**Background**

Medical schools and engineering departments teach optically navigated surgery with rented hospital equipment, or only with slides. They need a surgical robot education system of their own: a six-axis robot arm on a cart, a skull phantom on a pedestal, an operator's desk and an optical tracker. Students register the phantom, plan a path and let the arm bring a needle to a point on the head. The set is for teaching only and never touches patients.

**Goals**

- The arm carries 5 kg at its flange and reaches at least 700 mm from shoulder to wrist.
- Each joint turns at 150°/s or more. The flange returns to a point within ±0.1 mm.
- One person can re-aim the tracker by hand, and it stays where it is left.
- The arm can be stopped both from the cart and from the desk. It must not sink when power fails.
- No cable hangs outside the arm, where students could catch it.
- One person rolls the cart between rooms. In use it stands firm, also when a student leans on it with 100 N.

**Constraints**

- Volume: 40 sets a year.
- Manufacturing cost: below €30,000 a set.
- Tools fit the flange to ISO 9409-1-50-4-M6.
- The cart passes a door 800 mm wide. The desk covers at most 1400 x 700 mm, and the floor between the units stays free for a group of six.
- The whole set weighs at most 240 kg.
- Supply: ordinary 230 V, 10 A sockets, 2 kW in all.
- Dry classrooms; surfaces are wiped down daily.
- The maker is a small builder of laboratory machines. It can't pay for hardened steel moulds, and two fitters assemble every set.

The designer's answer:

## What the lesson asks of the arm

The hardest static case is 5 kg on a straight, level arm. I choose an upper arm of 380 mm and a forearm of 420 mm, so the reach to the wrist is 800 mm. The flange face lies 134 mm further out. At the shoulder the payload alone asks for 5 x 9.81 x 0.934 = 46 N m. The arm's own weight adds about 56 N m, an estimate to be confirmed by weighing.

The same 102 N m tries to tip the cart, and a leaning student adds to it.

## Choices that shape the set

| Question | Chosen | Rejected, and why |
|---|---|---|
| Gears | Strain-wave, 100:1 | Planetary: 3 arcminutes of backlash at the shoulder is 0.8 mm at the flange, against ±0.1 mm |
| Drives | Three sizes, two of each | One size: two shoulder-sized drives at the wrist add about 5.7 kg at 0.8 m, so 45 N m; the shoulder would need 147 N m and has 107 |
| Links | One-sided, beside the joints | Forks: a second bearing at each joint, and a second side to cast and bore |
| Holding the cart | Four powered floor locks | Wheel brakes alone: each caster can still swivel on its 36 mm trail |
| Tracker's place | Column and boom on the desk | Tripod: takes the students' floor. On the cart: shakes with the arm |

## Six joints from three drives

Each module is a cast housing in which two drives of one size cross. A joint's continuous torque is its motor's power divided by 180°/s, times a gear efficiency of 0.75. At the wrist the gear's 14 N m average rating sets the limit instead.

| Joint | Needs, N m | Rated / peak, N m | Brake at output, N m |
|---|---|---|---|
| 1 base | acceleration only | 107 / 200 | 180 |
| 2 shoulder | 102 | 107 / 200 | 180 |
| 3 elbow | 47 | 59 / 107 | 100 |
| 4 forearm roll | under 10 | 59 / 107 | 100 |
| 5 wrist | 8 | 14 / 36 | 40 |
| 6 flange | the tool's offset | 14 / 36 | 40 |

The needs include estimated link masses. The brake column is the motor brake times 100, before losses. On these estimates, joint 2 sets how far a full payload may stand out: (107 - 102) / 49 N = 0.1 m from the flange.

Crossed-roller bearings in the gears carry the links, so a link needs only a pilot and a screw circle. An 8 mm web takes the shoulder's eight M8 screws.

## Cables inside, and changeable

The harness runs through the hollow shafts of joints 1 to 5 and links the six drive boards. The tubes have bores of 13, 10 and 8 mm. Plugs of 9 mm pass the first two and 7 mm plugs the last, so a drive comes out without cutting a lead. The tool socket sits on the wrist's body, so no lead crosses the flange axis. Each thinner lead starts at a fuse.

## A narrow cart under a long arm

The cart with its arm weighs about 1300 N. A stretched arm moves the centre of mass by 102 / 1300 = 78 mm. A 100 N push at 0.69 m adds 53 mm. The supports' edge is about 160 mm from the resting centre of mass with the casters turned inward, so 131 mm holds.

The mass sits low: a 20 mm steel base plate, with four 12 mm ballast plates of about 21 kg in all under it. Each lock foot is cut off at 250 N. Together they take 1000 N, and the casters stay down.

A stop that used the shoulder's full 200 N m would shift the centre by 200 / 1300 = 154 mm, almost to the edge. With the arm upright, its sideways force at 815 mm height adds at least 200 / 0.934 x 0.815 / 1300 = 134 mm to that. So the controller limits speed and acceleration, and stops on the brakes must be tested. Such a stop reaches at least 154 + 134 = 288 mm, far past the edge, or 288 + 53 = 341 mm with a student leaning, and the door leaves the casters only 106 mm more on each side. So the cart must be anchored to the floor for fast moves, and the speed monitor must hold the tool to 250 mm/s with anyone in reach: the stretched arm, at most 102 / 9.81 x 0.934 = 9.7 kg m², then holds 0.5 x 9.7 x 0.27² = 0.35 J, which lifts 1300 N by only 0.3 mm. But a falling arm gains speed until its brakes close, so this stop too must be tested with a lean. Floor anchor and speed monitor are still to be worked out; the model doesn't have them, and they hold up its release. The anchor has to take at least (0.341 - 0.160) x 1300 = 235 N m, a lean included, and the schools must allow holes in their floors. The monitor needs safety-rated angles and speeds from all six joints, for which sensors and wiring have to be chosen.

On each side a spacer and boss tie the thin cover to the steel frame, so a lean doesn't rest on the sheet alone.

## Aiming the tracker and guiding the needle

The column is a 75 x 3 mm aluminium tube. The boom's moment is about 45 N m, which tilts the column's top by 0.07°; the give of the desk top under it is to be tested. A 550 N gas spring inside the sloping link acts on a lever of 13 to 20 mm over the lift and gives 7 to 11 N m. Friction washers must hold the rest.

The two cameras sit 510 mm apart on one 10 mm beam. Handle and shells hang on a separate carrier, 0.8 mm behind it, so a pull on the handle doesn't load the beam directly.

The tool's four marker balls have six spacings that differ by at least 3.8 mm, so the tracker can tell them apart. The 2 mm needle slides in a 2.02 mm bore, guided over 22 mm, and a thumbscrew clamps it.

## Forty sets without steel moulds

| Pieces | Material | Process | What it asks of the shape |
|---|---|---|---|
| Housings, upper link, forearm | Aluminium A356 | Sand casting, bored | One core, parting at the middle plane, machined seats only |
| Motor housings, rear flanges | Free-cutting steel | Turning, drilling | Round steps |
| Tool flange, adapter, base | Aluminium 6061 | Turning | Screw circles from one end where possible |
| Cart frame, ballast | Steel S235 | Laser or plasma cutting, sawing, welding | Flat plates, square ends |
| Cart's large covers | ABS, 2.5 to 3 mm | Vacuum forming, routing | Draft and round edges |
| Deck, handle, rear panel, tracker shells, skull | PA12 | Powder printing | Undercuts are free |
| Boom links, knuckles | Aluminium 6061 | Milling | Pockets from open sides |
| Column head, top stem | Steel C45 | Turning | Hollow threaded spindles |
| Desk and pedestal panels | MDF | Routing | Glued dowels |

The cost aim decides the first row and the covers. Milling the links from solid would turn most of the block into chips, and moulds for injection can't be repaid by 40 sets.

Gears, motors, brakes, encoders, casters, locks, supplies, cameras, monitor and computer are bought.

## Assembly and service

1. Build each drive as a cartridge with its board, and screw two into each housing.
2. Press the foot dowels into the bare base, so that no press force goes through the first drive's bearing.
3. Join the arm on the bench, threading the harness; the caps go on last.
4. Weld the frame and bolt it to the base plate. Fit the lower covers, then lower the electrical units through the 224 x 126 mm hatch.
5. Lower the arm on its plate and bolt it from above. Add the sides, handle, deck halves and rear panel.
6. Assemble desk, pedestal, boom and tracker. Set the friction, then calibrate the needle tip.

The deck is split round the arm's base, so it comes off while the arm stays. Changing the base drive does mean lifting the arm.

## Check against the brief

| Target | Verdict |
|---|---|
| 5 kg payload | Not shown: 102 of 107 N m leaves 5%, on estimated masses and gear efficiency. The arm must be weighed and the shoulder's lasting torque measured; if it falls short, joint 2 needs a stronger motor, and its gear bears 140 N m on average. Castings to be load-tested |
| Reach 700 mm | Met: 800 mm |
| 150°/s | Met at each joint: 3000 rpm / 100 = 180°/s. The arm may use it only once floor anchor and speed monitor exist. Near people the controller holds the tool to 250 mm/s, which at full stretch is 0.25 / 0.934 rad/s, or 15°/s, at the base. Not all at full power: the motors total 1600 W, the supply 1500 W, held to 1200 W |
| ±0.1 mm | To be tested |
| Tracker re-aimed by hand, stays put | To be tested over the whole lift |
| Stops, no sinking | Met by layout: either button cuts 48 V and the brakes close, at the shoulder with 180 N m against 102. The desk's works only through a link cable to the cart, which comes with the set; unplugged, it leaves the stop circuit open, and the arm gets no power. The cable is led round the students' floor, so that nobody trips. Passing 1 m outside the units takes 1.1 + 1.4 + 3.2 + 1.2 m of floor and 0.6 m down to it, so 7.5 m; the cable has 10 m. Sink during closing to be tested |
| No outside cables on the arm | Met with the needle guide, which needs no power. A powered tool's lead would hang outside, between the wrist's socket and the tool, so a rubber cap closes that socket |
| Stands firm, 100 N lean | Met by estimate with the arm at rest: 131 of about 160 mm. Missed in a full-speed stop: at least 288 mm, or 341 mm with a lean, so the cart must be anchored and nobody in reach then. Cover stiffness and emergency stops to be tested |
| One person rolls the cart | To be tested: about 130 kg on 100 mm casters |
| ISO 9409-1-50-4-M6 | Met: four M6 on a 50 mm circle, 63 mm flange, 31.5 mm recess, 6 mm pin hole |
| 800 mm door | Met: 588 mm with casters swung out and the arm lengthways |
| Desk 1400 x 700 mm, free floor | Desk met: 1200 x 600 mm; the tracker needs no floor stand. Room for six is still open: as drawn, the pedestal stands about 0.2 m from the cart and 0.3 m from the desk, so a floor plan with six people has to be worked out |
| 240 kg | Met by estimate: 210 kg |
| 230 V, 2 kW | To be tested: supplies and computer are rated at 2000 W before losses and the monitor. So the controller holds the 48 V supply to 1200 W; 1200 + 200 + 300 = 1700 W leaves 300 W for those |
| €30,000 | Not costed; castings, formed covers and cut steel serve it. Bought parts, made pieces and assembly have to be priced before release |
| Daily wiping | To be tested on the painted MDF |
| No hardened steel moulds | Met: casting patterns and forming moulds only |
| Two fitters, 40 sets a year | To be tested: the first set must be timed, and the arm on its plate weighed to see whether two can lift it or need a hoist |

Known weak spots:

- The arm's joint limits are kept by software, without hard stops. A separate safety-rated monitor of joint angles and speeds must cut the 48 V beyond them or above 250 mm/s, and allow more speed only by key, with the cart anchored and nobody in reach.
- With the thumbscrew loose, the needle tip can wander by about 0.18 mm to each side when fed fully forward.
- The skull's crown is closed nylon, so the exercise ends at its surface. The needle's tip is therefore rounded to 0.9 mm, and the needle is in its guide only while the arm stands still, since even a blunt 2 mm rod can pierce an eye.

design.py (build123d, millimetres) builds the pieces and their assembly, and ends with product, the parts list, where each made piece names the folder of its shop programs. Part 1 of 5:

FILE: design.py
"""Surgical robot education system: a six-axis arm on its cart, a skull phantom on its pedestal, and a desk with an optical tracker."""
import functools
import math
from bisect import bisect
from collections import namedtuple
from dataclasses import dataclass
from itertools import accumulate

from build123d import *


# ---------------------------------------------------------------- arm
UPPER_ARM, FOREARM = 380, 420
# The harness is loose fine-stranded FEP cores, which bear twisting. By module: diameter of a power core (4, 2.5 and 0.75 mm2), height of its bend over a board
HARNESS, BUS_PAIR = {"25": (3.3, 31), "20": (2.6, 21), "14": (1.6, 14.5)}, 1.8
FUSES, FUSE = {1: 25, 2: 20, 3: 20, 4: 7, 5: 7, 6: 2}, (3, 10, 3)  # amps of the slow fuse at each board's first socket, by axis, and its size
ARM_X, ARM_PLATE_TOP, BASE_HEIGHT = 125, 600, 215
UPPER_SLOPE, FORE_SLOPE, WRIST_SLOPE = 125, 25, 10  # each link's angle above the horizontal
RATIO = 100  # strain-wave gears
FIT, GLUE, PRESS, LEAD_IN = 0.04, 0.06, 0.05, 0.5  # pilot play, bond line, a plain bush's oversize, chamfer
SHAFT_FIT, SEAT_FIT = 0.01, -0.01  # of the ball bearings: k5 on the shaft, K6 in the seat
PIN_SEAT = 5.97  # the reamed hole that grips a 6 m6 dowel pin
SMALL_PIN, SMALL_PIN_SEAT, SMALL_PIN_IN = 3, 2.97, 5  # the dowels of needle guide and cameras, the hole that grips one, and how deep it sits
SMALL_PIN_SLOT = (4, 3.03)  # adapter, marker frame and guide block take one dowel in a reamed hole and the other in a slot of this length and width
# Diamond pins of tool flange and cameras: shank's diameter, whole length, head's diameter and length, width of its two lands; and the angle of their flanks
TOOL_DIAMOND, CAMERA_DIAMOND, DIAMOND_RELIEF = (6, 14, 5.98, 6, 1.5), (SMALL_PIN, 10, 2.97, 5, 0.8), 30
HUB_FLAT, TAIL_FIT = 0.8, 0.06  # the flat by which an input shaft turns its brake disc, and the play on which the disc floats
RING_STEP, TUBE_STEP = 1, 0.6  # how much smaller the encoder's seat is on an input shaft, and both ends on an output tube
LIP, RIM = 0.4, 0.2  # how far a seal's lip presses into its shaft, and the oversize of a rubber part in its seat
SEAL_GAP = 0.5  # a shaft seal is pressed in only so near to the front bearing, whose inner ring turns
PILOT = 1.5  # depth of the recess that centres a link on its output ring
SEAT_RING, CAP_RING = 12, 9  # cast rings that take the gear's and the cap's screws
CAP_HEIGHT, CAP_SPIGOT, CAP_CORD, CAP_SCREW = 5, 5, 2, (3, 6)


@dataclass(frozen=True)
class Size:
    """One size of two-axis module. The cartridge's levels are depths behind its output face."""
    name: str
    barrel: float  # housing: outside, wall, reach of the pitch barrel to the link and to the cap, the two gear seats
    wall: float
    front: float
    rear: float
    pitch_seat: float
    roll_seat: float
    cap: float  # cap, its screw circle and the opening under it
    cap_circle: float
    opening: float
    flange: float  # gear: flange, bolt circle, (thread, length, count), bearing, output ring and its screws, flexspline
    circle: float
    bolts: tuple
    bearing: float
    ring: float
    out_circle: float
    out_bolts: tuple
    cup: float
    motor: float  # motor housing, stator, air gap
    stator: float
    gap: float
    shaft: float  # input shaft, its bore, collar, screws and their circle, ball bearings (bore, outside, width, inner ring), seal (bore, outside, width), DIN 471 ring (groove, thickness)
    bore: float
    collar: float
    wave_bolts: tuple
    wave_circle: float
    front_ball: tuple
    rear_ball: tuple
    seal: tuple
    clip: tuple
    tube: tuple  # output tube (outside, wall), brake, drive board (outside, hole, screw circle), screws of flange and board
    brake: float
    board: tuple
    flange_bolt: tuple
    board_bolt: tuple
    ring_end: float  # levels
    spline_top: float
    flange_top: float
    seat: float
    motor_end: float
    back: float
    brake_end: float
    web: float  # the link's plate under the output screws

    @property
    def front_wall(self):
        return self.flange_top + 1 + self.front_ball[2] + self.seal[2]

    @property
    def board_level(self):
        return self.brake_end + SPACER

    @property
    def pitch_out(self):
        return self.pitch_seat + self.seat

    @property
    def roll_out(self):
        return self.roll_seat + self.seat

    @property
    def skirt(self):
        return self.flange + 1.5


SPACER, BOARD = 8, 1.6
LARGE = Size("25", barrel=118, wall=5, front=78, rear=62, pitch_seat=50, roll_seat=134, cap=102, cap_circle=88, opening=78,
             flange=106, circle=96, bolts=(5, 30, 8), bearing=85, ring=67, out_circle=42, out_bolts=(8, 20, 8), cup=63.5,
             motor=86, stator=72, gap=44, shaft=25, bore=18, collar=42, wave_bolts=(3, 12, 4), wave_circle=36,
             front_ball=(30, 42, 7, 33.8), rear_ball=(25, 37, 7, 28.8), seal=(28, 37, 4), clip=(23.9, 1.2),
             tube=(16, 1.5), brake=56, board=(70, 18, 62), flange_bolt=(3, 16), board_bolt=(2.5, 30),
             ring_end=16, spline_top=22, flange_top=34, seat=41, motor_end=73, back=82, brake_end=96, web=8)
MEDIUM = Size("20", barrel=96, wall=4, front=66, rear=52, pitch_seat=42, roll_seat=113, cap=80, cap_circle=68, opening=58,
              flange=87, circle=79, bolts=(4, 25, 8), bearing=70, ring=54, out_circle=32, out_bolts=(6, 16, 8), cup=50.8,
              motor=71, stator=58, gap=35, shaft=20, bore=15, collar=38, wave_bolts=(3, 10, 4), wave_circle=31.5,
              front_ball=(25, 37, 7, 28.8), rear_ball=(20, 32, 7, 23.8), seal=(24, 32, 4), clip=(19, 1.2),
              tube=(12, 1), brake=46, board=(70, 14, 62), flange_bolt=(3, 16), board_bolt=(2.5, 30),
              ring_end=14, spline_top=19, flange_top=29, seat=35, motor_end=64, back=73, brake_end=85, web=7)
SMALL = Size("14", barrel=74, wall=3.5, front=46, rear=41, pitch_seat=28, roll_seat=90, cap=58, cap_circle=48, opening=39,
             flange=66.5, circle=60.5, bolts=(3, 20, 6), bearing=53, ring=40, out_circle=23, out_bolts=(4, 12, 6), cup=35.6,
             motor=54, stator=43, gap=26, shaft=15, bore=11, collar=28, wave_bolts=(2.5, 8, 4), wave_circle=23,
             front_ball=(17, 26, 5, 19.9), rear_ball=(15, 24, 5, 17.9), seal=(16, 22, 3), clip=(14.3, 1),
             tube=(10, 1), brake=35, board=(53, 12, 46), flange_bolt=(2.5, 12), board_bolt=(2.5, 25),
             ring_end=11, spline_top=15, flange_top=23, seat=29, motor_end=51, back=58, brake_end=68, web=5)
SIZES = (LARGE, MEDIUM, SMALL)
HUB_OUT = {LARGE: 138, MEDIUM: 121, SMALL: 87}  # the links' cap faces, from the arm's middle plane
SPIGOT, SPIGOT_D = {MEDIUM: 3, SMALL: 18}, {MEDIUM: MEDIUM.skirt, SMALL: 71}  # the ends of the housings that the grey band and the wrist ring cover
BAND, WRIST_RING, FLANGE_THICK = 10, 42, 15
FORE_HUB, FORE_SCREWS = 14, 6
FOOT_CIRCLE = 98
LEAD_ANGLE, LEAD_HOLE, PHASE_WIRE = 60, {LARGE: 5.5, MEDIUM: 4.8, SMALL: 3.3}, {LARGE: 2.2, MEDIUM: 1.9, SMALL: 1.3}  # the motor's three wires
# The wires' pads on each board: how far out those of the motor lie and their places across, and how far out those of the brake lie
LEAD_PADS = {LARGE: (23.2, (-6.4, 4.2, 14.8), 23.2), MEDIUM: (23.2, (-6.4, 4.2, 14.8), 23.2), SMALL: (17.8, (-4.9, 2.5, 9.9), 14.7)}
# The harness's round plugs, which pass the hollow shafts: diameter, hole of a power contact and its distance from the middle
PLUGS, PLUG_HEIGHT = {LARGE: (9, 2, 2.3), MEDIUM: (9, 2, 2.3), SMALL: (7, 1.2, 1.7)}, 6
KEY_X, KEY_D, KEY_ANGLES = 107, 7, (-30, 0, 30)
KEY_LEAD, KEY_WAY, KEY_SOCKET, FLAT_CABLE = 120, 5, (21, 150), 0.3  # the keys' flat cable: angle and width of its way, radius and angle of its socket, its thickness
RING_SCREW, RING_SCREW_X, RING_SCREW_ANGLES = (3, 6), 84, (240, 300)  # they hold the wrist ring, on the far side
TOOL_SOCKET_X, TOOL_SOCKET_D = 54, 8  # on the far side of the wrist, so that no cable turns with the flange
ISO_CIRCLE, ISO_RECESS, ISO_FLANGE, ISO_SPIGOT = 50, 31.5, 63, 5  # ISO 9409-1-50-4-M6; the recess is free to a depth of 6, down to the screws' heads
# Rows along a link: station, near side, far side, half height, fullness.
UPPER_ROWS = [(0, -132, -83, 55, 3), (60, -133, -81, 53, 2.7), (190, -129, -71, 46, 2.6), (320, -118, -69, 39, 2.8), (UPPER_ARM, -116, -71, 37, 3)]
FORE_START = MEDIUM.roll_seat - SPIGOT[MEDIUM] + BAND + 0.5
FORE_ROWS = [(FORE_START, -48, 48, 48, 2), (150, -48, 48, 48, 2), (178, -48, 48, 48, 2), (210, -58, 35, 41, 2.1), (250, -73, 0, 36, 2.3),
             (305, -83, -40, 32, 2.8), (370, -83, -48, 29, 3.2), (FOREARM, -82, -49, 29, 3.2)]
LINK_WALL = 4

# ---------------------------------------------------------------- needle guide
ADAPTER, STEM_D, STEM_LENGTH, STEM_HEAD = 8, 15, 112, (24, 14)
MARKER_SHEET, MARKER_ARM, MARKER_BALL, MARKER_POST, MARKER_PEG = 6, 12, 13, 11, 4
MARKERS = [(15, 122), (-50, 98), (42, 52), (30, -45)]  # every spacing differs by 3.5 or more
GUIDE, GUIDE_SCREWS, NEEDLE_AT = (22, 26, 28), 16, 9
STEM_PINS, GUIDE_PINS = [(-6, 0), (6, 0)], [(-6, 6.5), (6, -6.5)]  # dowels: stem to adapter; marker frame and guide block to stem
BUSH_D, BUSH_LENGTH, BUSH_HEAD, NEEDLE_D, NEEDLE_OUT, NEEDLE_BACK = 8, 40, 3, 2, 180, 34
NEEDLE_BORE = 2.02  # the reamed hole in which the needle slides

# ---------------------------------------------------------------- cart
CASTER_HEIGHT, WHEEL, TRAIL = 110, 100, 36
BASE_PLATE, BALLAST, FRAME_PLATE, ARM_PLATE, POST, RAIL, SIDE_RAIL = 20, 12, 12, 12, 40, 8, 12
BASE_TOP = CASTER_HEIGHT + BASE_PLATE
CART_X, LOBE_X, LOBE_Y, LOBE_R = 35, 222, 200, 58
LOBES = [(CART_X + a * LOBE_X, b * LOBE_Y) for a in (-1, 1) for b in (-1, 1)]
PLINTH, PLINTH_TOP, LOBE_TOP = (478, 400, 90), 168, 158
BAND_TOP, SHELL_TOP, SHELL_WALL, OVERLAY = 230, 628, 3, 3.5
FORMED = {"Fairing": 3, "Band": 3, "Skirt": 3, "Grey shell": 3, "White shell": 2.5}  # walls after forming
# Rows up the body: height, rear, front, half width, fullness.
BODY_ROWS = [(205, -231, 293, 212, 4), (BAND_TOP, -230, 293, 212, 4), (298, -219, 285, 206, 4), (385, -196, 274, 197, 4), (465, -181, 264, 188, 4),
             (600, -168, 249, 172, 4), (700, -162, 238, 160, 4)]
BAND_ROWS = [(PLINTH_TOP, -214, 271, 199, 4), (180, -221, 281, 205, 4), (195, -227, 289, 210, 4), (212, -229, 292, 211, 4), (BAND_TOP, -230, 293, 212, 4), (245, -231, 294, 213, 4)]
TONGUE_AT, TONGUE_R, TONGUE_SLOPE, TONGUE_FLOOR, BOSS_D = (60, 402), 80, 16, 180, 116
PANEL_HALF, GREY_FRONT, NOSE_DRAFT = 70, 165, 3
RIDGE, DECK_FRONT, DECK_REAR, DECK_CROWN, DECK_SEAM = (0, 690), (262, 641), (-252, 632), 7, -112
DECK_EDGE = [(-300, 594), (DECK_SEAM, 594), (0, 625), (240, 577), (300, 577)]
COLLAR_D, COLLAR_TOP = 142, 686
FRAME_X, FRAME_SPAN = 60, (260, 190)
FRAME_TOP = ARM_PLATE_TOP - ARM_PLATE
RAIL_LEVELS = (255, 550)  # the electrical units pass between them
LOCKS, LOCK_LIFT, LOCK_STROKE = [(42, -158), (42, 158), (CART_X - 185, 0), (CART_X + 185, 0)], 30, 35
LOCK_FORCE = 250  # N at which the driver stops each foot: together they take 1000 of the cart's 1300 N, so the casters stay down
SKIRT, SKIRT_X, BALLAST_SIZE, BALLAST_COUNT = (280, 396, 72), 38, (240, 240, 45), 4
COVER_POSTS = [(-140, -85), (-140, 85), (160, -160), (160, 160)]
DECK_POSTS, DECK_FOOT = [(-20, -45), (219, -60), (-20, 45), (219, 60)], 10
NOSE_SCREW, NOSE_SHELF, NOSE_FORK_Z, NOSE_PEGS = (220, 22), 8, 236, (340, 500)  # the ribs behind the white shells' seam
NOSE_HOLE, NOSE_SLOT = (6.4, 10), 7.6  # the left rib's hole for the lower peg and its depth, and the length of its slot for the upper
HANDLE_BOLTS, HANDLE_FOOT = [(x, y) for x in (-100, -52) for y in (-95, 95)], 20
DECK_SCREW, EARTH_STUD_Z = (-98, 160, 642), 148
BUTTON_AT, BUTTON_PAD = (-66, 115, 674), (36, 12)  # the stop button on the far side of the deck, and opposite it the locks' switch
BUTTON_HOLE, BUTTON_PANEL = 22.5, 6  # IEC 60947-5-1, size D22: a hole of 22.3 +0.4 in a panel of 1 to 6
DECK_RECESS, DESK_RECESS = 31, 50  # room for a button's nut under the deck and under the desk top
HOOK_X, HOOK_Z, HOOK_D, HOOK = -186, 385, 10, (54, 68, 15)
FAN_Z, SOCKET_Z = 465, 325
# Electrical units on the frame's floor: middle, size
UNITS = {"Controller": ((60, 80), (170, 60, 230)), "Power supply": ((60, -85), (170, 50, 250)), "Brake chopper": ((85, -40), (150, 28, 80)),
         "Logic supply": ((-38, 15), (56, 40, 120)), "Lock driver": ((171, 10), (30, 50, 70)), "Safety unit": ((75, 10), (90, 55, 125))}

# ---------------------------------------------------------------- desk, boom and tracker
DESK, DESK_TOP, PANEL, DESK_SIDE = (1200, 600, 750), 22, 18, 25
DESK_AT, DESK_TURN = (1398, -58), -40
CABINET, TOE, APRON = 280, 52, 360
LEG = (60, 30, 2)
LUG, LUG_SCREWS, LUG_Y, LUG_Z = (60, 44, 5), (45, 24), (150, 450), (400, 660)  # the lugs that brace the leg to the top and the front panel
DOWEL, DOWEL_IN_FACE = (8, 30), 11
DESK_FEET = [(240, 86), (240, 508)]
COLUMN_AT, COLUMN_D, COLUMN_WALL, COLUMN_TOP = (422, 150), 75, 3, 1603
FOOT_D, FOOT_HEIGHT, COLUMN_CIRCLE, COLUMN_SPIGOT = 135, 30, 50, 35
BOOM_TURN = -90
NECK_D, LEVEL_Z, LEVEL_LINK, LEVEL_HEIGHT = 45, 1667, 490, 44
SPINDLE, SWIVEL_BUSH = 20, (23, 16)
STOP_R, STOP_D, STOP_SEAT, STOP_GROOVE, STOP_PINS = 18, 6, 6.03, 5, (24, 14)  # the swivels' stop pins: the column's is the longer
SLOPE_LINK, LINK_SECTION, LINK_BEVEL, EYE_R, BOOM_SLOPE, HEAD_TILT = 325, (42, 38), 3, 30, 25, 18
KNUCKLE_R, KNUCKLE_WIDE, KNUCKLE_PAD, KNUCKLE_STOP = 31, 64, 41, 20
GAS_PIN, GAS_BODY = (205, -5), (18, 125)  # the gas spring in the sloping link
TOP_STEM, HEAD_STEM, STEM_WAIST, HEAD_REACH, MOUNT = 12, 62, 26, 158, (NECK_D, 36)
STEM_PILOT, STEM_CIRCLE, STEM_BOLT = (12, 4), 32, (4, 12)
SWIVELS, LIFT, TILT, PAN = (160, 150), (-25, 45), (-25, 65), 90
LENS_X, LENS_D, DISPLAY, IR_WINDOW = 255, 72, (168, 60), (60, 12, 44)
# Rows along the tracker: station, front, back, half height, fullness.
TRACKER_ROWS = [(-20, -9, 105, 52, 3.2), (90, -9, 104, 52, 3.2), (180, -10, 100, 54, 3.1), (250, -13, 95, 56, 3), (278, -13, 86, 49, 2.8), (294, -10, 72, 35, 2.5), (302, 1, 53, 18, 2.1), (305, 19, 33, 5, 2)]
TRACKER_WALL, TRACKER_RECESS = 2.5, 5
BEAM_Y, BEAM_THICK, BEAM_SCREWS, RING_Y, RING_BOARD = 52, 10, (60, 180), 14, (60, 32, 50)
CARRIER, CARRIER_GAP = (380, 36, 6), 0.8  # the bar that takes shells and handle to the mount, clear of the cameras' beam
PROCESSOR_LIFT, HOOD, CAMERA_PINS = 14, (31, 11.2), 10
VENTS, VENT_Z = range(76, 165, 8), (21, 37)  # slots in the back: air comes in by the lower row and leaves by the upper
GRIP, GRIP_Y = (196, 56, 8, 26), 78
MONITOR, MONITOR_AT, MONITOR_LIFT = (540, 335), (772, 262), 60
DESK_STOP, COMPUTER_AT, MAINS_AT, LINK_AT = (640, 500), (143, 290), (143, 560), (510, 300)

# ---------------------------------------------------------------- pedestal and phantom
PEDESTAL, PEDESTAL_AT, PEDESTAL_TURN = (380, 570, 715), (-625, -645), 6
SKULL_AT, SKULL_TURN, NECK = (250, 190), 30, (142, 104)
# Rows up the skull: height, face, back, half width, fullness.
SKULL_ROWS = [(72, -86, -56, 17, 2.2), (82, -93, -30, 30, 2.2), (102, -93, 20, 46, 2.2), (122, -94, 50, 52, 2.2), (140, -91, 70, 57, 2.4), (160, -89, 84, 69, 2.8),
              (184, -87, 93, 69, 2.8), (208, -92, 97, 68, 2.6), (236, -88, 95, 70, 2.3), (262, -74, 83, 62, 2.2), (282, -50, 58, 42, 2.1), (291, -27, 35, 23, 2), (294, -7, 15, 8, 2)]
FIDUCIALS = [((-43, -18, 279), (-4, -1, 9)), ((24, -48, 278), (2, -4, 9)), ((52, -10, 272), (6, -1, 8)), ((20, 58, 277), (2, 6, 8))]
FIDUCIAL, SKULL_WALL = 21, 4
SKULL_PINS = [(-58, 0), (58, 0)]

# ---------------------------------------------------------------- standard sizes
PITCH = {2.5: 0.45, 3: 0.5, 4: 0.7, 5: 0.8, 6: 1, 8: 1.25, 10: 1.5, 12: 1.75, 16: 1.5, 22: 1.5}  # M16 and M22 are fine pitch
CLEAR = {2.5: 2.9, 3: 3.4, 4: 4.5, 5: 5.5, 6: 6.6, 8: 9, 10: 11}
CAP_HEAD = {2.5: (4.5, 2), 3: (5.5, 2.5), 4: (7, 3), 5: (8.5, 4), 6: (10, 5), 8: (13, 6), 10: (16, 8)}  # head, key
UP, DOWN = (0, 0, 1), (0, 0, -1)
LOW = (Align.CENTER, Align.CENTER, Align.MIN)


# ================================================================ drawing aids
def polar(radius, angle):
    return radius * math.cos(math.radians(angle)), radius * math.sin(math.radians(angle))


def circle(diameter, count, z=0, start=0):
    """Points evenly spaced on a circle about the z axis."""
    return [(*polar(diameter / 2, start + 360 * k / count), z) for k in range(count)]


def level(points, z):
    return [(*p[:2], z) for p in points]


def segments(corners):
    """The lines and arcs of a closed outline, each as (start, end, middle of an arc or None). A corner's third number is its radius, or its chamfer if negative."""
    ends = []
    for k, corner in enumerate(corners):
        before, here, after = (Vector(*c[:2]) for c in (corners[k - 1], corner, corners[(k + 1) % len(corners)]))
        size = corner[2] if len(corner) > 2 else 0
        u, v = (before - here).normalized(), (after - here).normalized()
        half = math.radians(u.get_angle(v)) / 2
        back = size / math.tan(half) if size > 0 else -size
        middle = here + (u + v).normalized() * (size / math.sin(half) - size) if size > 0 else None
        ends.append((here + u * back, here + v * back, middle))
    runs = [run for k, end in enumerate(ends) for run in (end, (end[1], ends[(k + 1) % len(ends)][0], None))]
    return [run for run in runs if (run[1] - run[0]).length > 1e-6]


def outline(corners, plane=Plane.XY):
    edges = [Edge.make_line(a, b) if m is None else Edge.make_three_point_arc(a, m, b) for a, b, m in segments(corners)]
    return plane * Face(Wire(edges))


def section(corners):
    """Half the section of a round piece, from (radius, z) corners."""
    return outline(corners, Plane.XZ)


def ring(outside, inside, z0, z1, edge=0):
    low, high = sorted((z0, z1))
    return [(inside / 2, low), (outside / 2, low, -edge), (outside / 2, high, -edge), (inside / 2, high)]


def facing(at, way, x_dir=None):
    return Plane(at, x_dir=x_dir, z_dir=way).location if x_dir else Plane(at, z_dir=way).location


def rod(at, way, diameter, length):
    return Solid.make_cylinder(diameter / 2, length, Plane(at, z_dir=way))


def block(x, y, z):
    return Solid.make_box(abs(x[1] - x[0]), abs(y[1] - y[0]), abs(z[1] - z[0]), Plane((min(x), min(y), min(z))))


# A hole from "at" along "way". kind: drill, blind, ream, blind ream, tap or blind tap; head: a counterbore (diameter, depth); sink: a countersink's diameter.
Bore = namedtuple("Bore", "at way d depth kind head sink", defaults=("drill", None, 0))


def bores(points, way, d, depth, kind="drill", head=None, sink=0, on=Location()):
    plane = Plane(on)
    return [Bore(plane.from_local_coords(p), plane.from_local_coords(way) - plane.origin, d, depth, kind, head, sink) for p in points]


def drilled_depth(hole):
    return hole.depth + {"blind tap": 3 * PITCH.get(hole.d, 0), "blind ream": 1}.get(hole.kind, 0)


def drilled_size(hole):
    return round(hole.d - PITCH[hole.d], 2 if hole.d < 3 else 1) if "tap" in hole.kind else round(hole.d - (0.1 if hole.d < 4 else 0.2), 1) if "ream" in hole.kind else hole.d


def drill(holes):
    """Takes the holes out of the piece that is being built."""
    tools = []
    for h in holes:
        r = h.d / 2
        mouth = [(h.head[0] / 2, 0), (h.head[0] / 2, h.head[1]), (r, h.head[1])] if h.head else [(h.sink / 2 + 1, -1), (r, h.sink / 2 - r)] if h.sink else [(r, 0)]
        run_out = [(drilled_size(h) / 2, h.depth), (drilled_size(h) / 2, drilled_depth(h))] if drilled_depth(h) > h.depth else []
        corners = [(0, mouth[0][1]), *mouth, (r, h.depth), *run_out, (0, drilled_depth(h))]
        tools.append(facing(h.at, h.way) * Solid.revolve(section(corners), 360, Axis.Z))
    add(tools, mode=Mode.SUBTRACT)


def sink_pockets(pockets, plane=Plane.XY):
    """Takes out pockets, each given by its outline, the level where it opens, and its floor."""
    for face, mouth, floor in pockets:
        extrude(plane.offset(mouth) * face, abs(floor - mouth), dir=plane.z_dir * (floor - mouth), mode=Mode.SUBTRACT)


def row_at(rows, station):
    """A row between the given ones, on curves that never overshoot them."""
    steps = [b[0] - a[0] for a, b in zip(rows, rows[1:])]
    rates = [[(v - u) / h for u, v in zip(a, b)] for a, b, h in zip(rows, rows[1:], steps)]
    slopes = [rates[0], *([2 * p * q / (p + q) if p * q > 0 else 0 for p, q in zip(a, b)] for a, b in zip(rates, rates[1:])), rates[-1]]
    k = min(max(sum(r[0] <= station for r in rows) - 1, 0), len(steps) - 1)
    t, h = (station - rows[k][0]) / steps[k], steps[k]
    return [(1 + 2 * t) * (1 - t) ** 2 * a + t * (1 - t) ** 2 * h * p + t * t * (3 - 2 * t) * b + t * t * (t - 1) * h * q for a, b, p, q in zip(rows[k], rows[k + 1], slopes[k], slopes[k + 1])]


def skin_point(rows, station, angle, grow=0):
    """A point of the skin through rows (x, y0, y1, half height, fullness), moved out along its normal by grow, and that normal."""
    def point(x, a):
        _, y0, y1, half, n = row_at(rows, x)
        c, s = polar(1, a)
        r = (abs(c) ** n + abs(s) ** n) ** (-1 / n)
        return Vector(x, (y0 + y1) / 2 + (y1 - y0) / 2 * r * c, half * r * s)
    normal = (point(station, angle + 0.1) - point(station, angle - 0.1)).cross(point(station + 0.1, angle) - point(station - 0.1, angle)).normalized()
    flat = Vector(0, normal.Y, normal.Z)
    return point(station, angle) + flat * (grow / flat.length ** 2), normal


def even_stations(rows, first, last, count):
    """Stations at even steps along the skin, so closer together where it closes."""
    fine = [row_at(rows, first + (last - first) * k / 400) for k in range(401)]
    run = [0, *accumulate(math.hypot(b[0] - a[0], max(abs(v - u) for u, v in zip(a[1:4], b[1:4]))) for a, b in zip(fine, fine[1:]))]
    spots = [(min(bisect(run, s := run[-1] * k / (count - 1)), 400) - 1, s) for k in range(count)]
    return [fine[i][0] + (last - first) / 400 * (s - run[i]) / (run[i + 1] - run[i]) for i, s in spots]


def skin(rows, grow=0, span=None, count=18, on=Plane.XY, seam=47):
    """A smooth solid along x through the rows."""
    wires = []
    for station in even_stations(rows, *(span or (rows[0][0], rows[-1][0])), count):
        points = [skin_point(rows, station, seam + 10 * j, grow)[0] for j in range(36)]
        wires.append(on * Wire([Edge.make_spline(points, periodic=True, parameters=list(range(37)))]))
    return Solid.make_loft(wires)


def turned(corners, holes=()):
    with BuildPart() as part:
        revolve(section(corners), Axis.Z)
        if holes:
            drill(holes)
    return part.part


def plate(face, thickness, holes=()):
    with BuildPart() as part:
        extrude(face, thickness, dir=UP)
        if holes:
            drill(holes)
    return part.part


def rounded(width, height, radius=0, at=(0, 0)):
    return [(at[0] + a * width / 2, at[1] + b * height / 2, radius) for a, b in ((-1, -1), (1, -1), (1, 1), (-1, 1))]


def arc_slot(radius, start, end, width):
    with BuildSketch() as slot:
        with BuildLine():
            path = CenterArc((0, 0), radius, start, end - start)
        SlotArc(path, width)
    return slot.sketch.face()


def pin_slot(pins, size):
    """The slot for the second of two pins. It points at the first, so it only keeps the piece from turning."""
    (near, far), (length, width) = map(Vector, pins), size
    with BuildSketch() as slot:
        SlotCenterPoint(far, far + (far - near).normalized() * (length - width) / 2, width)
    return slot.sketch.face()


# ================================================================ standard parts
def screw(corners, key, top, depth):
    with BuildPart() as part:
        revolve(section(corners), Axis.Z)
        with BuildSketch(Plane.XY.offset(top)):
            RegularPolygon(key / 2, 6, major_radius=False)
        extrude(amount=-depth, mode=Mode.SUBTRACT)
    return part.part


@functools.cache
def make_cap_screw(d, length):
    head, key = CAP_HEAD[d]
    return screw([(0, -length), (d / 2, -length, -0.1 * d), (d / 2, 0), (head / 2, 0), (head / 2, d, -0.1 * d), (0, d)], key, d, 0.55 * d)


@functools.cache
def make_button_screw(d, length):
    return screw([(0, -length), (d / 2, -length, -0.1 * d), (d / 2, 0), (0.95 * d, 0), (0.95 * d, 0.1 * d), (0.8 * d, 0.3 * d), (0.4 * d, 0.55 * d), (0, 0.55 * d)], 0.6 * d, 0.55 * d, 0.35 * d)


@functools.cache
def make_sunk_screw(d, length):
    return screw([(0, -length), (d / 2, -length, -0.1 * d), (d / 2, -0.62 * d), (1.12 * d, 0), (0, 0)], 0.6 * d, 0, 0.44 * d)


@functools.cache
def make_tapping_screw(d, length):
    return screw([(0, -length), (d / 2, -length, -0.3 * d), (d / 2, 0), (0.95 * d, 0), (0.95 * d, 0.7 * d, 0.4 * d), (0, 0.7 * d)], 0.6 * d, 0.7 * d, 0.4 * d)


@functools.cache
def make_pin(d, length):
    return turned(ring(d, 0, 0, length, 0.1 * d))


@functools.cache
def make_diamond_pin(d, length, head, head_length, land):
    """A locating pin with a round shank and a relieved head, whose lands face along y."""
    r, shank, slope = head / 2, length - head_length, math.tan(math.radians(DIAMOND_RELIEF))
    waist = land / 2 + math.sqrt(r ** 2 - (land / 2) ** 2) * slope
    with BuildPart() as part:
        revolve(section([(0, 0), (d / 2, 0, -0.1 * d), (d / 2, shank), (r, shank), (r, length, -LEAD_IN), (0, length)]), Axis.Z)
        with BuildSketch(Plane.XY.offset(shank)):
            Circle(d)
            Polygon((waist, 0), (0, waist / slope), (-waist, 0), (0, -waist / slope), align=None, mode=Mode.SUBTRACT)
        extrude(amount=head_length, mode=Mode.SUBTRACT)
    return part.part


@functools.cache
def make_ring(outside, inside, height):
    return turned(ring(outside, inside, 0, height))


@functools.cache
def make_hexagon(flats, bore, height):
    with BuildPart() as part:
        with BuildSketch():
            RegularPolygon(flats / 2, 6, major_radius=False)
            Circle(bore / 2, mode=Mode.SUBTRACT)
        extrude(amount=height)
    return part.part


@functools.cache
def make_o_ring(bore, cord):
    with BuildPart() as part:
        Torus((bore + cord) / 2, cord / 2)
    return part.part


# ================================================================ drive cartridge: z = 0 is the output face, the motor lies below
def gear_bolts(s, z):
    return circle(s.circle, s.bolts[2], z, 180 / s.bolts[2])


def output_bolts(s, z):
    return circle(s.out_circle, s.out_bolts[2], z, 180 / s.out_bolts[2])


def wave_bolts(s, z):
    return circle(s.wave_circle, s.wave_bolts[2], z)


def flange_bolts(s, z):
    return circle((s.motor + s.stator) / 2, 3, z, 60)


def board_bolts(s, z):
    return circle(s.board[2], 3, z)


def lead_at(s, z):
    return (*polar((s.brake + LEAD_HOLE[s]) / 2, LEAD_ANGLE), z)


def race(s, radius):
    """The V of the crossed rollers, from the top down."""
    middle, half = -(s.ring_end + 5) / 2, (s.ring_end - 7) / 2
    return [(radius, middle + half), (radius + half, middle), (radius, middle - half)]


@functools.cache
def make_output_ring(s):
    r, bore = s.ring / 2, (s.tube[0] - TUBE_STEP + GLUE) / 2
    return turned([(bore, 0), (r, 0, -LEAD_IN), *race(s, r), (r, -s.ring_end), (bore, -s.ring_end)], bores(output_bolts(s, 0), DOWN, s.out_bolts[0], s.ring_end))


@functools.cache
def make_roller_race(s):
    r = s.ring / 2 + 0.05
    return turned([(r + 3, -2), (r + 3, -5), (r, -5), *race(s, r), (r, -s.spline_top), (s.bearing / 2, -s.spline_top), (s.bearing / 2, -2, -LEAD_IN)])


@functools.cache
def make_output_seal(s):
    r = s.ring / 2
    return turned([(r + 3.05, -2), (r + 3.05, -5), (r + 2, -5), (r + 2, -3.2), (r - LIP, -4), (r - LIP, -3), (r + 1, -2)])


@functools.cache
def make_circular_spline(s):
    r, top, low = s.cup / 2 + 0.05, -s.spline_top, -s.flange_top
    return turned([(r, top), (s.flange / 2, top, -0.3), (s.flange / 2, low, -0.3), (s.bearing / 2, low, -0.3), (s.bearing / 2, low + 2.2), (r, low + 2.2)],
                  bores(gear_bolts(s, top), DOWN, CLEAR[s.bolts[0]], top - low))


@functools.cache
def make_flexspline(s):
    r, top, low, bore = s.cup / 2, -s.ring_end, 3 - s.flange_top, s.tube[0] / 2 + 0.5
    return turned([(bore, top), (r, top, 1.5), (r, low), (r - 0.7, low), (r - 0.7, top - 0.8, 0.8), (bore, top - 0.8)])


@functools.cache
def make_wave_generator(s):
    top, low = -s.spline_top, 4 - s.flange_top
    return turned(ring(s.cup - 1.5, s.shaft, low, top, 0.3), bores(wave_bolts(s, top), DOWN, CLEAR[s.wave_bolts[0]], top - low))


def motor_housing_profile(s):
    top, bearing, wall, end = 2 - s.flange_top, -(s.flange_top + 1 + s.front_ball[2]), -s.front_wall, -s.motor_end
    spigot, body, seat = (s.bearing - FIT) / 2, (s.motor - FIT) / 2, (s.front_ball[1] + SEAT_FIT) / 2
    return [(s.collar / 2 + 1, top), (spigot, top, -LEAD_IN), (spigot, -s.flange_top), (s.flange / 2, -s.flange_top, -0.3), (s.flange / 2, -s.seat, -0.3),
            (body, -s.seat), (body, end, -LEAD_IN), (s.stator / 2, end, -LEAD_IN), (s.stator / 2, wall - 4), (s.stator / 2 - 1.5, wall - 4), (s.stator / 2 - 1.5, wall),
            (s.seal[1] / 2, wall, -0.4), (s.seal[1] / 2, bearing), (seat, bearing), (seat, -s.flange_top - 0.5, -0.4), (s.collar / 2 + 1, -s.flange_top - 0.5)]


def motor_housing_holes(s):
    return (bores(gear_bolts(s, -s.flange_top), DOWN, CLEAR[s.bolts[0]], s.seat - s.flange_top)
            + bores(flange_bolts(s, -s.motor_end), UP, s.flange_bolt[0], s.flange_bolt[1] - (s.back - s.motor_end) + 1.5, "blind tap"))


@functools.cache
def make_motor_housing(s):
    return turned(motor_housing_profile(s), motor_housing_holes(s))


def rear_flange_profile(s):
    _, outside, width, inner = s.rear_ball
    top, spigot, seat, floor, shoulder = -s.motor_end, (s.stator - FIT) / 2, (outside + SEAT_FIT) / 2, width - s.back, round((outside + inner) / 2) / 2
    return [(shoulder, top + 1.5), (spigot, top + 1.5, -0.4), (spigot, top), (s.motor / 2 - 0.25, top), (s.motor / 2 - 0.25, -s.back, -LEAD_IN),
            (seat, -s.back, -0.4), (seat, floor), (shoulder, floor)]


def rear_flange_holes(s):
    deep = s.back - s.motor_end + 1.5
    return (bores(flange_bolts(s, -s.back), UP, CLEAR[s.flange_bolt[0]], deep) + bores(board_bolts(s, -s.back), UP, s.board_bolt[0], deep, "tap")
            + bores([lead_at(s, -s.back)], UP, LEAD_HOLE[s], deep))


@functools.cache
def make_rear_flange(s):
    return turned(rear_flange_profile(s), rear_flange_holes(s))


def clip_groove(s):
    """DIN 471: the groove's diameter, its upper and its lower side."""
    return s.clip[0], -s.back, -s.back - s.clip[1] - 0.1


def input_shaft_profile(s):
    """It steps down from the collar: front bearing, seal track, rotor and rear bearing, brake disc, encoder ring. No bearing passes another's seat."""
    r, bore, collar, end = s.shaft / 2, s.bore / 2, -s.flange_top, -s.brake_end - 3
    front, track, rear, tail, seat = (d / 2 for d in (s.front_ball[0] + SHAFT_FIT, s.seal[0], s.shaft + SHAFT_FIT, s.shaft - TAIL_FIT, s.shaft - RING_STEP))
    shoulder, bearing, rotor, disc, encoder = s.front_ball[0] / 2 + 1.25, collar - 1 - s.front_ball[2], -s.front_wall - 4, -s.back - 2, -s.brake_end - 0.5
    return [(bore, collar + 7), (r - FIT / 2, collar + 7, -0.4), (r - FIT / 2, collar + 4), (s.collar / 2, collar + 4, -0.3), (s.collar / 2, collar, -0.3),
            (shoulder, collar), (shoulder, collar - 1), (front, collar - 1), (front, bearing, -0.3), (track, bearing), (track, rotor, -0.25), (rear, rotor),
            (rear, disc), (tail, disc - 0.4), (tail, encoder, -0.2), (seat, encoder), (seat, end, -0.3), (bore, end)]


def input_shaft_holes(s):
    return bores(wave_bolts(s, 4 - s.flange_top), DOWN, s.wave_bolts[0], 4, "tap")


def hub_flat(s):
    """The flat on the tail of an input shaft, as a pocket seen along x."""
    top, end = -s.back - 2, -s.brake_end - 10
    return [(outline(rounded(26, top - end, 6, (0, (top + end) / 2))), s.shaft / 2 + 0.5, s.shaft / 2 - HUB_FLAT)]


@functools.cache
def make_input_shaft(s):
    groove, top, low = clip_groove(s)
    with BuildPart() as part:
        revolve(section(input_shaft_profile(s)), Axis.Z)
        revolve(section(ring(s.shaft + 2, groove, low, top)), Axis.Z, mode=Mode.SUBTRACT)
        sink_pockets(hub_flat(s), Plane.YZ)
        drill(input_shaft_holes(s))
    return part.part


def tube_length(s):
    return s.board_level + BOARD


def tube_shoulders(s):
    """Where the output ring and the joint's encoder ring stop on an output tube."""
    return -s.ring_end, -s.brake_end - 3.5


@functools.cache
def make_output_tube(s):
    (front, rear), r, end = tube_shoulders(s), s.tube[0] / 2, -tube_length(s)
    bore, seat = r - s.tube[1], r - TUBE_STEP / 2
    return turned([(bore, 0), (seat, 0, -0.3), (seat, front), (r, front), (r, rear), (seat, rear), (seat, end, -0.3), (bore, end)])


def front_bearing(s):
    return Pos(0, 0, -s.flange_top - 1 - s.front_ball[2])


def rear_bearing(s):
    return Pos(0, 0, -s.back)


def make_inner_ring(ball):
    bore, _, width, inner = ball
    return make_ring(inner, bore, width)


def make_outer_ring(ball):
    _, outside, width, inner = ball
    return make_ring(outside, inner + 0.1, width)


def make_shaft_seal(s):
    bore, outside, width = s.seal
    return make_ring(outside + RIM, bore - 2 * LIP, width)


@functools.cache
def make_circlip(s):
    with BuildPart() as part:
        revolve(section(ring(s.rear_ball[3] - 0.3, s.clip[0], -s.clip[1], 0)), Axis.Z, 345)
    return part.part


@functools.cache
def make_stator(s):
    top, low, r = -s.front_wall - 1, 2 - s.motor_end, (s.stator - GLUE) / 2
    with BuildPart() as part:
        revolve(section(ring(2 * r, s.gap, low + 3, top - 3)), Axis.Z)
        with BuildSketch(Plane.XY.offset(low)):
            with PolarLocations((s.stator + s.gap) / 4 - 0.8, 12, LEAD_ANGLE):
                RectangleRounded((s.stator - s.gap) / 2 - 3.4, s.gap / 5, 1.5)  # the twelve coils
        extrude(amount=top - low)
    return part.part


@functools.cache
def make_rotor(s):
    return turned(ring(s.gap - 1, s.shaft + GLUE, 5 - s.motor_end, -s.front_wall - 4, 0.3))


@functools.cache
def make_brake(s):
    top, low = -s.back, -s.brake_end
    with BuildPart() as part:
        with BuildSketch(Plane.XY.offset(low)):
            Circle(s.brake / 2)
            with PolarLocations(s.board[2] / 2 - 5, 3):
                SlotCenterToCenter(10, 6.5)
            Circle(s.shaft / 2 + 4, mode=Mode.SUBTRACT)
        extrude(amount=top - low)
        revolve(section(ring(s.brake - 4, s.shaft, low + 1.9, low + 4.1)), Axis.Z, mode=Mode.SUBTRACT)
        drill(bores(board_bolts(s, top), DOWN, CLEAR[s.board_bolt[0]], top - low))
    return part.part


@functools.cache
def make_brake_disc(s):
    """It floats along the shaft's flat, so that the springs clamp it by both faces."""
    low, top, bore, hub, rim = -s.brake_end, -s.back - 2.5, s.shaft / 2, s.shaft / 2 + 3, s.brake / 2 - 2.5
    with BuildPart() as part:
        revolve(section([(bore, low), (hub, low), (hub, low + 2), (rim, low + 2), (rim, low + 4), (hub, low + 4), (hub, top), (bore, top)]), Axis.Z)
        add(block((bore - HUB_FLAT + TAIL_FIT / 2, bore + 1), (-5, 5), (low, top)))  # the flat of its D-shaped bore
    return part.part


def make_lead_sleeve(s):
    return make_ring(LEAD_HOLE[s], 2.2 * PHASE_WIRE[s] + 0.05, s.back - s.motor_end + 1.5)


@functools.cache
def make_motor_encoder(s):
    top, r, bore = -s.brake_end - 0.5, s.shaft / 2, (s.shaft - RING_STEP + GLUE) / 2
    return turned([(bore, top), (r + 5, top), (r + 5, top - 5), (r + 1, top - 5), (r + 1, top - 2.5), (bore, top - 2.5)])


@functools.cache
def make_joint_encoder(s):
    top = tube_shoulders(s)[1]
    return turned(ring(s.shaft + 1, s.tube[0] - TUBE_STEP + GLUE, top - 2, top))


@functools.cache
def make_read_head():
    return plate(outline(rounded(7, 8, 0.5)), 2)


def read_head_x(s):
    return -s.shaft / 2 - 2


@functools.cache
def make_socket(s):
    r = PLUGS[s][0] / 2
    with BuildPart() as part:
        revolve(section(ring(2 * r, 0, 0, PLUG_HEIGHT, 0.3)), Axis.Z)
        add(block((r - 0.8, r), (-0.6, 0.6), (0, PLUG_HEIGHT)), mode=Mode.SUBTRACT)  # the plug's keyway
    return part.part


def socket_radius(s):
    return s.board[0] / 2 - 6.5


def socket_places(s):
    """The first socket is fused and takes the lead from the hollow shaft, or the tool's; the second takes the one to the module's other board."""
    return [Location((*polar(socket_radius(s), a), BOARD), (0, 0, a)) for a in (90, 180)]


def fuse_place(s):
    return Pos(-PLUGS[s][0] / 2 - 2.3, socket_radius(s) - FUSE[1] / 2, BOARD)


@functools.cache
def make_fuse():
    return plate(outline(rounded(*FUSE[:2])), FUSE[2])


@functools.cache
def make_key_socket():
    with BuildPart() as part:
        Box(4, 6, 2, align=LOW)
        add(block((0.5, 2), (-1.3, 1.3), (0.8, 1.2)), mode=Mode.SUBTRACT)
    return part.part


@functools.cache
def make_drive_board(s):
    _, hole, y = PLUGS[s]
    contacts = [h for at in socket_places(s) for h in bores([(0, -y, 0), (0, y, 0)], DOWN, hole, BOARD, on=at)]
    return turned(ring(*s.board[:2], 0, BOARD), bores(circle(s.board[2], 3), UP, 2.7, BOARD) + contacts)


# ================================================================ arm: x runs along the link, y along the pitch axis, and the moulds part at z = 0
# A machined mouth of a casting: where its face lies (z points out), the face's diameter, and its steps (diameter, depth, fits).
Port = namedtuple("Port", "place face steps")


def sideways(x, y, out):
    return facing((x, y, 0), (0, out, 0), UP)


def endways(x, out=1):
    return facing((x, 0, 0), (out, 0, 0), UP)


def port_profile(port):
    corners, level = [(0, 0)], 0
    for d, depth, fits in port.steps:
        corners += [(d / 2 + LEAD_IN, -level), (d / 2, -level - LEAD_IN)] if fits else [(d / 2, -level)]
        corners.append((d / 2, -depth))
        level = depth
    return corners + [(0, -level)]


def bore_ports(ports):
    for port in ports:
        add(port.place * Solid.revolve(section(port_profile(port)), 360, Axis.Z), mode=Mode.SUBTRACT)


def spun(corners, place):
    return place * Solid.revolve(section(corners), 360, Axis.Z)


def barrel_profile(s, length):
    """A barrel from its cap face (z = 0) down, with the rounded shoulder that the cap sits on."""
    r, cap = s.barrel / 2, s.cap / 2 + 0.5
    return [(0, 0), (cap, 0), (r, cap - r + 1, 1.7 * (r - cap)), (r, -length), (0, -length)]


def barrel_room(s, length):
    r = s.barrel / 2 - s.wall
    return [(0, -CAP_RING), (r, -CAP_RING, 4), (r, -length, 3), (0, -length)]


def cap_port(s, place):
    return Port(place, s.cap + 1, [(s.opening, CAP_RING + 1, True)])


def cap_taps(s, place):
    return bores(circle(s.cap_circle, 2), DOWN, CAP_SCREW[0], CAP_SCREW[1] - 1, "blind tap", on=place)


def pitch_drive(s):
    return sideways(0, -s.pitch_out, -1)


def roll_drive(s):
    return endways(s.roll_out)


@functools.cache
def housing_skin(s):
    r, rear = s.barrel / 2, sideways(0, s.rear, 1)
    return spun(barrel_profile(s, s.front + s.rear), rear).fuse(spun([(0, 0), (r - 3, 0), (r, r + 12), (r, s.roll_seat), (0, s.roll_seat)], endways(0))).clean()


@functools.cache
def housing_room(s):
    r, rear, inner = s.barrel / 2 - s.wall, sideways(0, s.rear, 1), s.pitch_seat - SEAT_RING
    neck = spun([(0, 0), (r - 3, 0), (r, r + 12), (r, s.roll_seat - SEAT_RING, 3), (0, s.roll_seat - SEAT_RING)], endways(0))
    neck = neck.cut(rod((0, 0.5 - inner, 0), (0, -1, 0), s.barrel, 60), rod((0, s.rear - CAP_RING - 0.5, 0), (0, 1, 0), s.barrel, 20))
    return spun(barrel_room(s, s.rear + inner), rear).fuse(neck).clean()


def housing_ports(s):
    skirt = s.front - s.pitch_seat
    return [Port(sideways(0, -s.front, -1), s.barrel, [(s.skirt, skirt, False), (s.motor, skirt + SEAT_RING + 1, True)]),
            Port(endways(s.roll_seat), s.barrel, [(s.motor, SEAT_RING + 1, True)]), cap_port(s, sideways(0, s.rear, 1))]


def ring_screws(radius):
    """The wrist ring's screws, in the frame of the roll drive: each place's z points outward."""
    return [facing((*polar(radius, a), RING_SCREW_X - SMALL.roll_out), (*polar(1, a), 0)) for a in RING_SCREW_ANGLES]


TOOL_SOCKET = sideways(TOOL_SOCKET_X, SMALL.barrel / 2 - 1, 1)


def wrist_holes():
    """The way by which the keys' flat cable passes outside the gear, the threads for the ring, and the tool socket's seat."""
    s, drive = SMALL, roll_drive(SMALL)
    return (bores([(*polar(s.barrel / 2 - s.wall, KEY_LEAD), -s.seat)], DOWN, KEY_WAY, SEAT_RING + 4, "blind", on=drive)
            + [h for at in ring_screws(spigot_d(s) / 2) for h in bores([(0, 0, 0)], DOWN, RING_SCREW[0], 5.3, "blind tap", on=drive * at)]
            + bores([(0, 0, 2)], DOWN, TOOL_SOCKET_D, s.wall + 2, head=(12, 2), on=TOOL_SOCKET))


def housing_holes(s):
    seats = [h for place in (pitch_drive(s), roll_drive(s)) for h in bores(gear_bolts(s, -s.seat), DOWN, s.bolts[0], SEAT_RING + 3, "tap", on=place)]
    return seats + cap_taps(s, sideways(0, s.rear, 1)) + (wrist_holes() if s is SMALL else [])


def spigot_d(s):
    return SPIGOT_D[s] - GLUE


def make_housing(s):
    with BuildPart() as part:
        add(housing_skin(s))
        add(housing_room(s), mode=Mode.SUBTRACT)
        bore_ports(housing_ports(s))
        if s in SPIGOT:
            add(spun(ring(s.barrel + 2, spigot_d(s), -SPIGOT[s], 0), endways(s.roll_seat)), mode=Mode.SUBTRACT)
        drill(housing_holes(s))
    return part.part


def hub_face(s, x):
    return sideways(x, -HUB_OUT[s], -1)


def hub_skin(s, x):
    return spun(barrel_profile(s, HUB_OUT[s] - s.front - 1), hub_face(s, x))


def hub_room(s, x):
    return spun(barrel_room(s, HUB_OUT[s] - s.pitch_out - s.web - 1.5), hub_face(s, x))


def hub_web(s, x):
    """The end of a hub that stays solid for the gear's seat."""
    return rod((x, -s.pitch_out - s.web - 2, 0), (0, 1, 0), s.barrel - 2, 60)

def hub_ports(s, x):
    seat = s.pitch_out - s.front - 1
    steps = [(s.bearing + 3, seat - PILOT, False), (s.ring + FIT, seat, True), (s.tube[0] + 3, seat + s.web + 3, False)]
    return [Port(sideways(x, -s.front - 1, 1), s.barrel, steps), cap_port(s, hub_face(s, x))]


def hub_holes(s, x):
    d = s.out_bolts[0]
    return (bores(output_bolts(s, s.web + 3), DOWN, CLEAR[d], s.web + 3, head=(CAP_HEAD[d][0] + 1, 3), on=Pos(x, 0, 0) * pitch_drive(s))
            + cap_taps(s, hub_face(s, x)))


def make_grommet(s):
    """It lines the hole by which the harness turns from a hollow shaft into its link"""
    outside, inside, top = (s.tube[0] + 3 + RIM) / 2, s.tube[0] / 2 - s.tube[1], s.web + 2.5
    return turned([(inside, 0), (outside, 0), (outside, top, 0.8), (inside, top, 1.5)])


UPPER_HUBS = [(LARGE, 0), (MEDIUM, UPPER_ARM)]


@functools.cache
def upper_link_skin():
    return skin(UPPER_ROWS).fuse(*(hub_skin(*hub) for hub in UPPER_HUBS))


@functools.cache
def upper_link_room():
    return skin(UPPER_ROWS, -LINK_WALL, (30, UPPER_ARM - 25)).cut(*(hub_web(*hub) for hub in UPPER_HUBS)).fuse(*(hub_room(*hub) for hub in UPPER_HUBS))


def upper_link_ports():
    return [port for hub in UPPER_HUBS for port in hub_ports(*hub)]


def upper_link_holes():
    return [hole for hub in UPPER_HUBS for hole in hub_holes(*hub)]


def make_upper_link():
    with BuildPart() as part:
        add(upper_link_skin())
        add(upper_link_room(), mode=Mode.SUBTRACT)
        bore_ports(upper_link_ports())
        drill(upper_link_holes())
    return part.part


FORE_SHOULDER = MEDIUM.roll_out - PILOT + FORE_HUB  # where the forearm's socket stops on its hub


@functools.cache
def forearm_skin():
    return skin(FORE_ROWS, count=26).fuse(hub_skin(SMALL, FOREARM))


@functools.cache
def forearm_room():
    return skin(FORE_ROWS, -LINK_WALL, (FORE_SHOULDER + 8, FOREARM - 20), 22).cut(hub_web(SMALL, FOREARM)).fuse(hub_room(SMALL, FOREARM))


def forearm_ports():
    deep = FORE_SHOULDER - FORE_START
    return [*hub_ports(SMALL, FOREARM), Port(endways(FORE_START, -1), MEDIUM.barrel - 1, [(MEDIUM.skirt, deep, True), (MEDIUM.skirt - 6, deep + 9, False)])]


def forearm_screws(radius):
    """Six radial screws, in the frame of the roll drive: each place's z points outward."""
    z = FORE_HUB / 2 - PILOT
    return [facing((*polar(radius, a), z), (*polar(1, a), 0)) for a in range(0, 360, 360 // FORE_SCREWS)]


def forearm_holes():
    radial = [h for at in forearm_screws(MEDIUM.barrel / 2) for h in bores([(0, 0, 0)], DOWN, CLEAR[4], 5, sink=9, on=roll_drive(MEDIUM) * at)]
    return hub_holes(SMALL, FOREARM) + radial


def make_forearm():
    with BuildPart() as part:
        add(forearm_skin())
        add(forearm_room(), mode=Mode.SUBTRACT)
        bore_ports(forearm_ports())
        drill(forearm_holes())
    return part.part


def on_output_ring(s):
    """The corners, from the bore out, of a face that sits on an output ring."""
    return [(s.tube[0] / 2 + 1, 0), ((s.ring + FIT) / 2, 0), ((s.ring + FIT) / 2, -PILOT, -0.4)]


def forearm_hub_profile():
    s, top, r = MEDIUM, FORE_HUB - PILOT, (MEDIUM.skirt - 3 * FIT) / 2
    return [*on_output_ring(s), (r, -PILOT, -LEAD_IN), (r, top, -1), (26, top), (26, s.web), (s.tube[0] / 2 + 1, s.web, -LEAD_IN)]


def forearm_hub_holes():
    radial = [h for at in forearm_screws(MEDIUM.skirt / 2) for h in bores([(0, 0, 0)], DOWN, 4, 10, "blind tap", on=at)]
    return bores(output_bolts(MEDIUM, MEDIUM.web), DOWN, CLEAR[MEDIUM.out_bolts[0]], MEDIUM.web) + radial


def make_forearm_hub():
    return turned(forearm_hub_profile(), forearm_hub_holes())


BASE_DEPTH = BASE_HEIGHT - LARGE.roll_out  # from the first output face down to the arm plate


def base_profile():
    s, rim, step = LARGE, 0.5 - LARGE.seat, 7 - LARGE.spline_top
    return [*on_output_ring(s), (s.bearing / 2 + 1.5, -PILOT), (s.bearing / 2 + 1.5, step), (s.skirt / 2, step), (s.skirt / 2, rim, -LEAD_IN), (s.barrel / 2, rim, -LEAD_IN),
            (s.barrel / 2, BASE_DEPTH, -1), (38, BASE_DEPTH, -1), (38, s.web), (s.tube[0] / 2 + 1, s.web, -LEAD_IN)]


def base_holes():
    return (bores(output_bolts(LARGE, LARGE.web), DOWN, CLEAR[8], LARGE.web) + bores(circle(FOOT_CIRCLE, 4, BASE_DEPTH, 45), DOWN, 8, 20, "blind tap")
            + bores(circle(FOOT_CIRCLE, 2, BASE_DEPTH), DOWN, PIN_SEAT, 9, "blind ream"))


def make_base():
    return turned(base_profile(), base_holes())


def roll_band_profile():
    return [(MEDIUM.skirt / 2, 0, -0.3), (MEDIUM.barrel / 2, 0, -0.4), (MEDIUM.barrel / 2, BAND, -0.4), (MEDIUM.skirt / 2, BAND)]


def make_roll_band():
    return turned(roll_band_profile())


WRIST_RING_AT = SMALL.roll_seat - SPIGOT[SMALL]


def wrist_ring_profile():
    r, seat, bore, lip, step = SMALL.barrel / 2, SPIGOT_D[SMALL] / 2, SMALL.skirt / 2, SMALL.bearing / 2 + 0.3, SPIGOT[SMALL] + 0.5
    return [(seat, 0, -0.3), (r, 0, -0.4), (r, WRIST_RING, -1.5), (lip, WRIST_RING), (lip, WRIST_RING - 2), (bore, WRIST_RING - 2), (bore, step), (seat, step)]


def key_places():
    return [facing((*polar(SMALL.barrel / 2, 90 + a), KEY_X - WRIST_RING_AT), (*polar(1, 90 + a), 0)) for a in KEY_ANGLES]


def wrist_ring_holes():
    screws = [h for at in ring_screws(SMALL.barrel / 2) for h in bores([(0, 0, 0)], DOWN, CLEAR[RING_SCREW[0]], 2, on=Pos(0, 0, SMALL.roll_out - WRIST_RING_AT) * at)]
    return [h for at in key_places() for h in bores([(0, 0, 0)], DOWN, KEY_D, 4, on=at)] + screws


def make_wrist_ring():
    return turned(wrist_ring_profile(), wrist_ring_holes())


@functools.cache
def make_key():
    r = (KEY_D - GLUE) / 2
    return turned([(0, -2.6), (r, -2.6), (r, 0.8, 0.6), (0, 0.8)])


def make_tool_socket():
    r = (TOOL_SOCKET_D - GLUE) / 2
    return turned([(0, -7.5), (r, -7.5, -LEAD_IN), (r, 0), (5.5, 0), (5.5, 2.5, -LEAD_IN), (3, 2.5), (3, -2), (0, -2)])


def make_socket_cap():  # it closes the tool socket, so that no lead hangs outside the arm
    r = 3 + RIM / 2
    return turned([(0, -1.5), (r, -1.5, -0.3), (r, 2.5), (5.5, 2.5), (5.5, 4, -LEAD_IN), (0, 4)])


def tool_flange_profile():
    s = SMALL
    return [(0, 0), *on_output_ring(s)[1:], (ISO_FLANGE / 2, -PILOT, -LEAD_IN), (ISO_FLANGE / 2, FLANGE_THICK, -LEAD_IN), (ISO_RECESS / 2, FLANGE_THICK, -LEAD_IN),
            (ISO_RECESS / 2, s.web), (0, s.web)]


def iso_bolts(z):
    return circle(ISO_CIRCLE, 4, z, 45)


def tool_flange_holes():
    return (bores(output_bolts(SMALL, SMALL.web), DOWN, CLEAR[4], SMALL.web) + bores(iso_bolts(FLANGE_THICK), DOWN, 6, FLANGE_THICK + PILOT, "tap")
            + bores(circle(ISO_CIRCLE, 1, FLANGE_THICK), DOWN, 6, 7, "blind ream"))


def make_tool_flange():
    return turned(tool_flange_profile(), tool_flange_holes())


def cap_groove(s):
    """The O-ring's groove: its diameter, its upper and its lower side."""
    return s.opening - 1.5 * CAP_CORD, -1, -3.65


def cap_profile(s):
    spigot = s.opening / 2 - 0.1
    return [(0, CAP_HEIGHT), (s.cap / 2, CAP_HEIGHT, 2), (s.cap / 2, 0), (spigot, 0), (spigot, -CAP_SPIGOT, -0.4), (spigot - 4, -CAP_SPIGOT), (spigot - 4, 1.5), (0, 1.5)]


def cap_holes(s):
    return bores(circle(s.cap_circle, 2, CAP_HEIGHT), DOWN, CLEAR[3], CAP_HEIGHT, head=(6, 3))


@functools.cache
def make_cap(s):
    groove, top, low = cap_groove(s)
    with BuildPart() as part:
        revolve(section(cap_profile(s)), Axis.Z)
        revolve(section(ring(s.opening + 2, groove, low, top)), Axis.Z, mode=Mode.SUBTRACT)
        drill(cap_holes(s))
    return part.part


# ================================================================ needle guide: z runs out of the flange, x points up
def adapter_profile():
    spigot = (ISO_RECESS - FIT) / 2
    return [(0, -ISO_SPIGOT), (spigot, -ISO_SPIGOT, -LEAD_IN), (spigot, 0), (ISO_FLANGE / 2, 0, -LEAD_IN), (ISO_FLANGE / 2, ADAPTER, -1), (0, ADAPTER)]


def stem_bolts(z):
    return [(0, -5, z), (0, 5, z)]


STEM_PIN_ROOM = SMALL_PIN_IN + 1  # depth of the adapter's dowel hole and slot


def adapter_holes():
    return (bores(iso_bolts(ADAPTER), DOWN, CLEAR[6], ADAPTER) + bores(circle(ISO_CIRCLE, 1, ADAPTER), DOWN, PIN_SEAT, ADAPTER, "ream")
            + bores(stem_bolts(-ISO_SPIGOT), UP, CLEAR[4], ADAPTER + ISO_SPIGOT, head=(7.5, ISO_SPIGOT + 2))
            + bores(level(STEM_PINS[:1], ADAPTER), DOWN, SMALL_PIN, STEM_PIN_ROOM, "blind ream"))


def adapter_slot():
    return [(pin_slot(STEM_PINS, SMALL_PIN_SLOT), ADAPTER, ADAPTER - STEM_PIN_ROOM)]


def make_adapter():
    with BuildPart() as part:
        revolve(section(adapter_profile()), Axis.Z)
        drill(adapter_holes())
        sink_pockets(adapter_slot())
    return part.part


def stem_profile():
    head, neck = STEM_HEAD[0] / 2, STEM_LENGTH - STEM_HEAD[1]
    return [(0, 0), (10, 0, -LEAD_IN), (10, 15), (STEM_D / 2, 22), (STEM_D / 2, neck - 11), (head, neck), (head, STEM_LENGTH, -LEAD_IN), (0, STEM_LENGTH)]
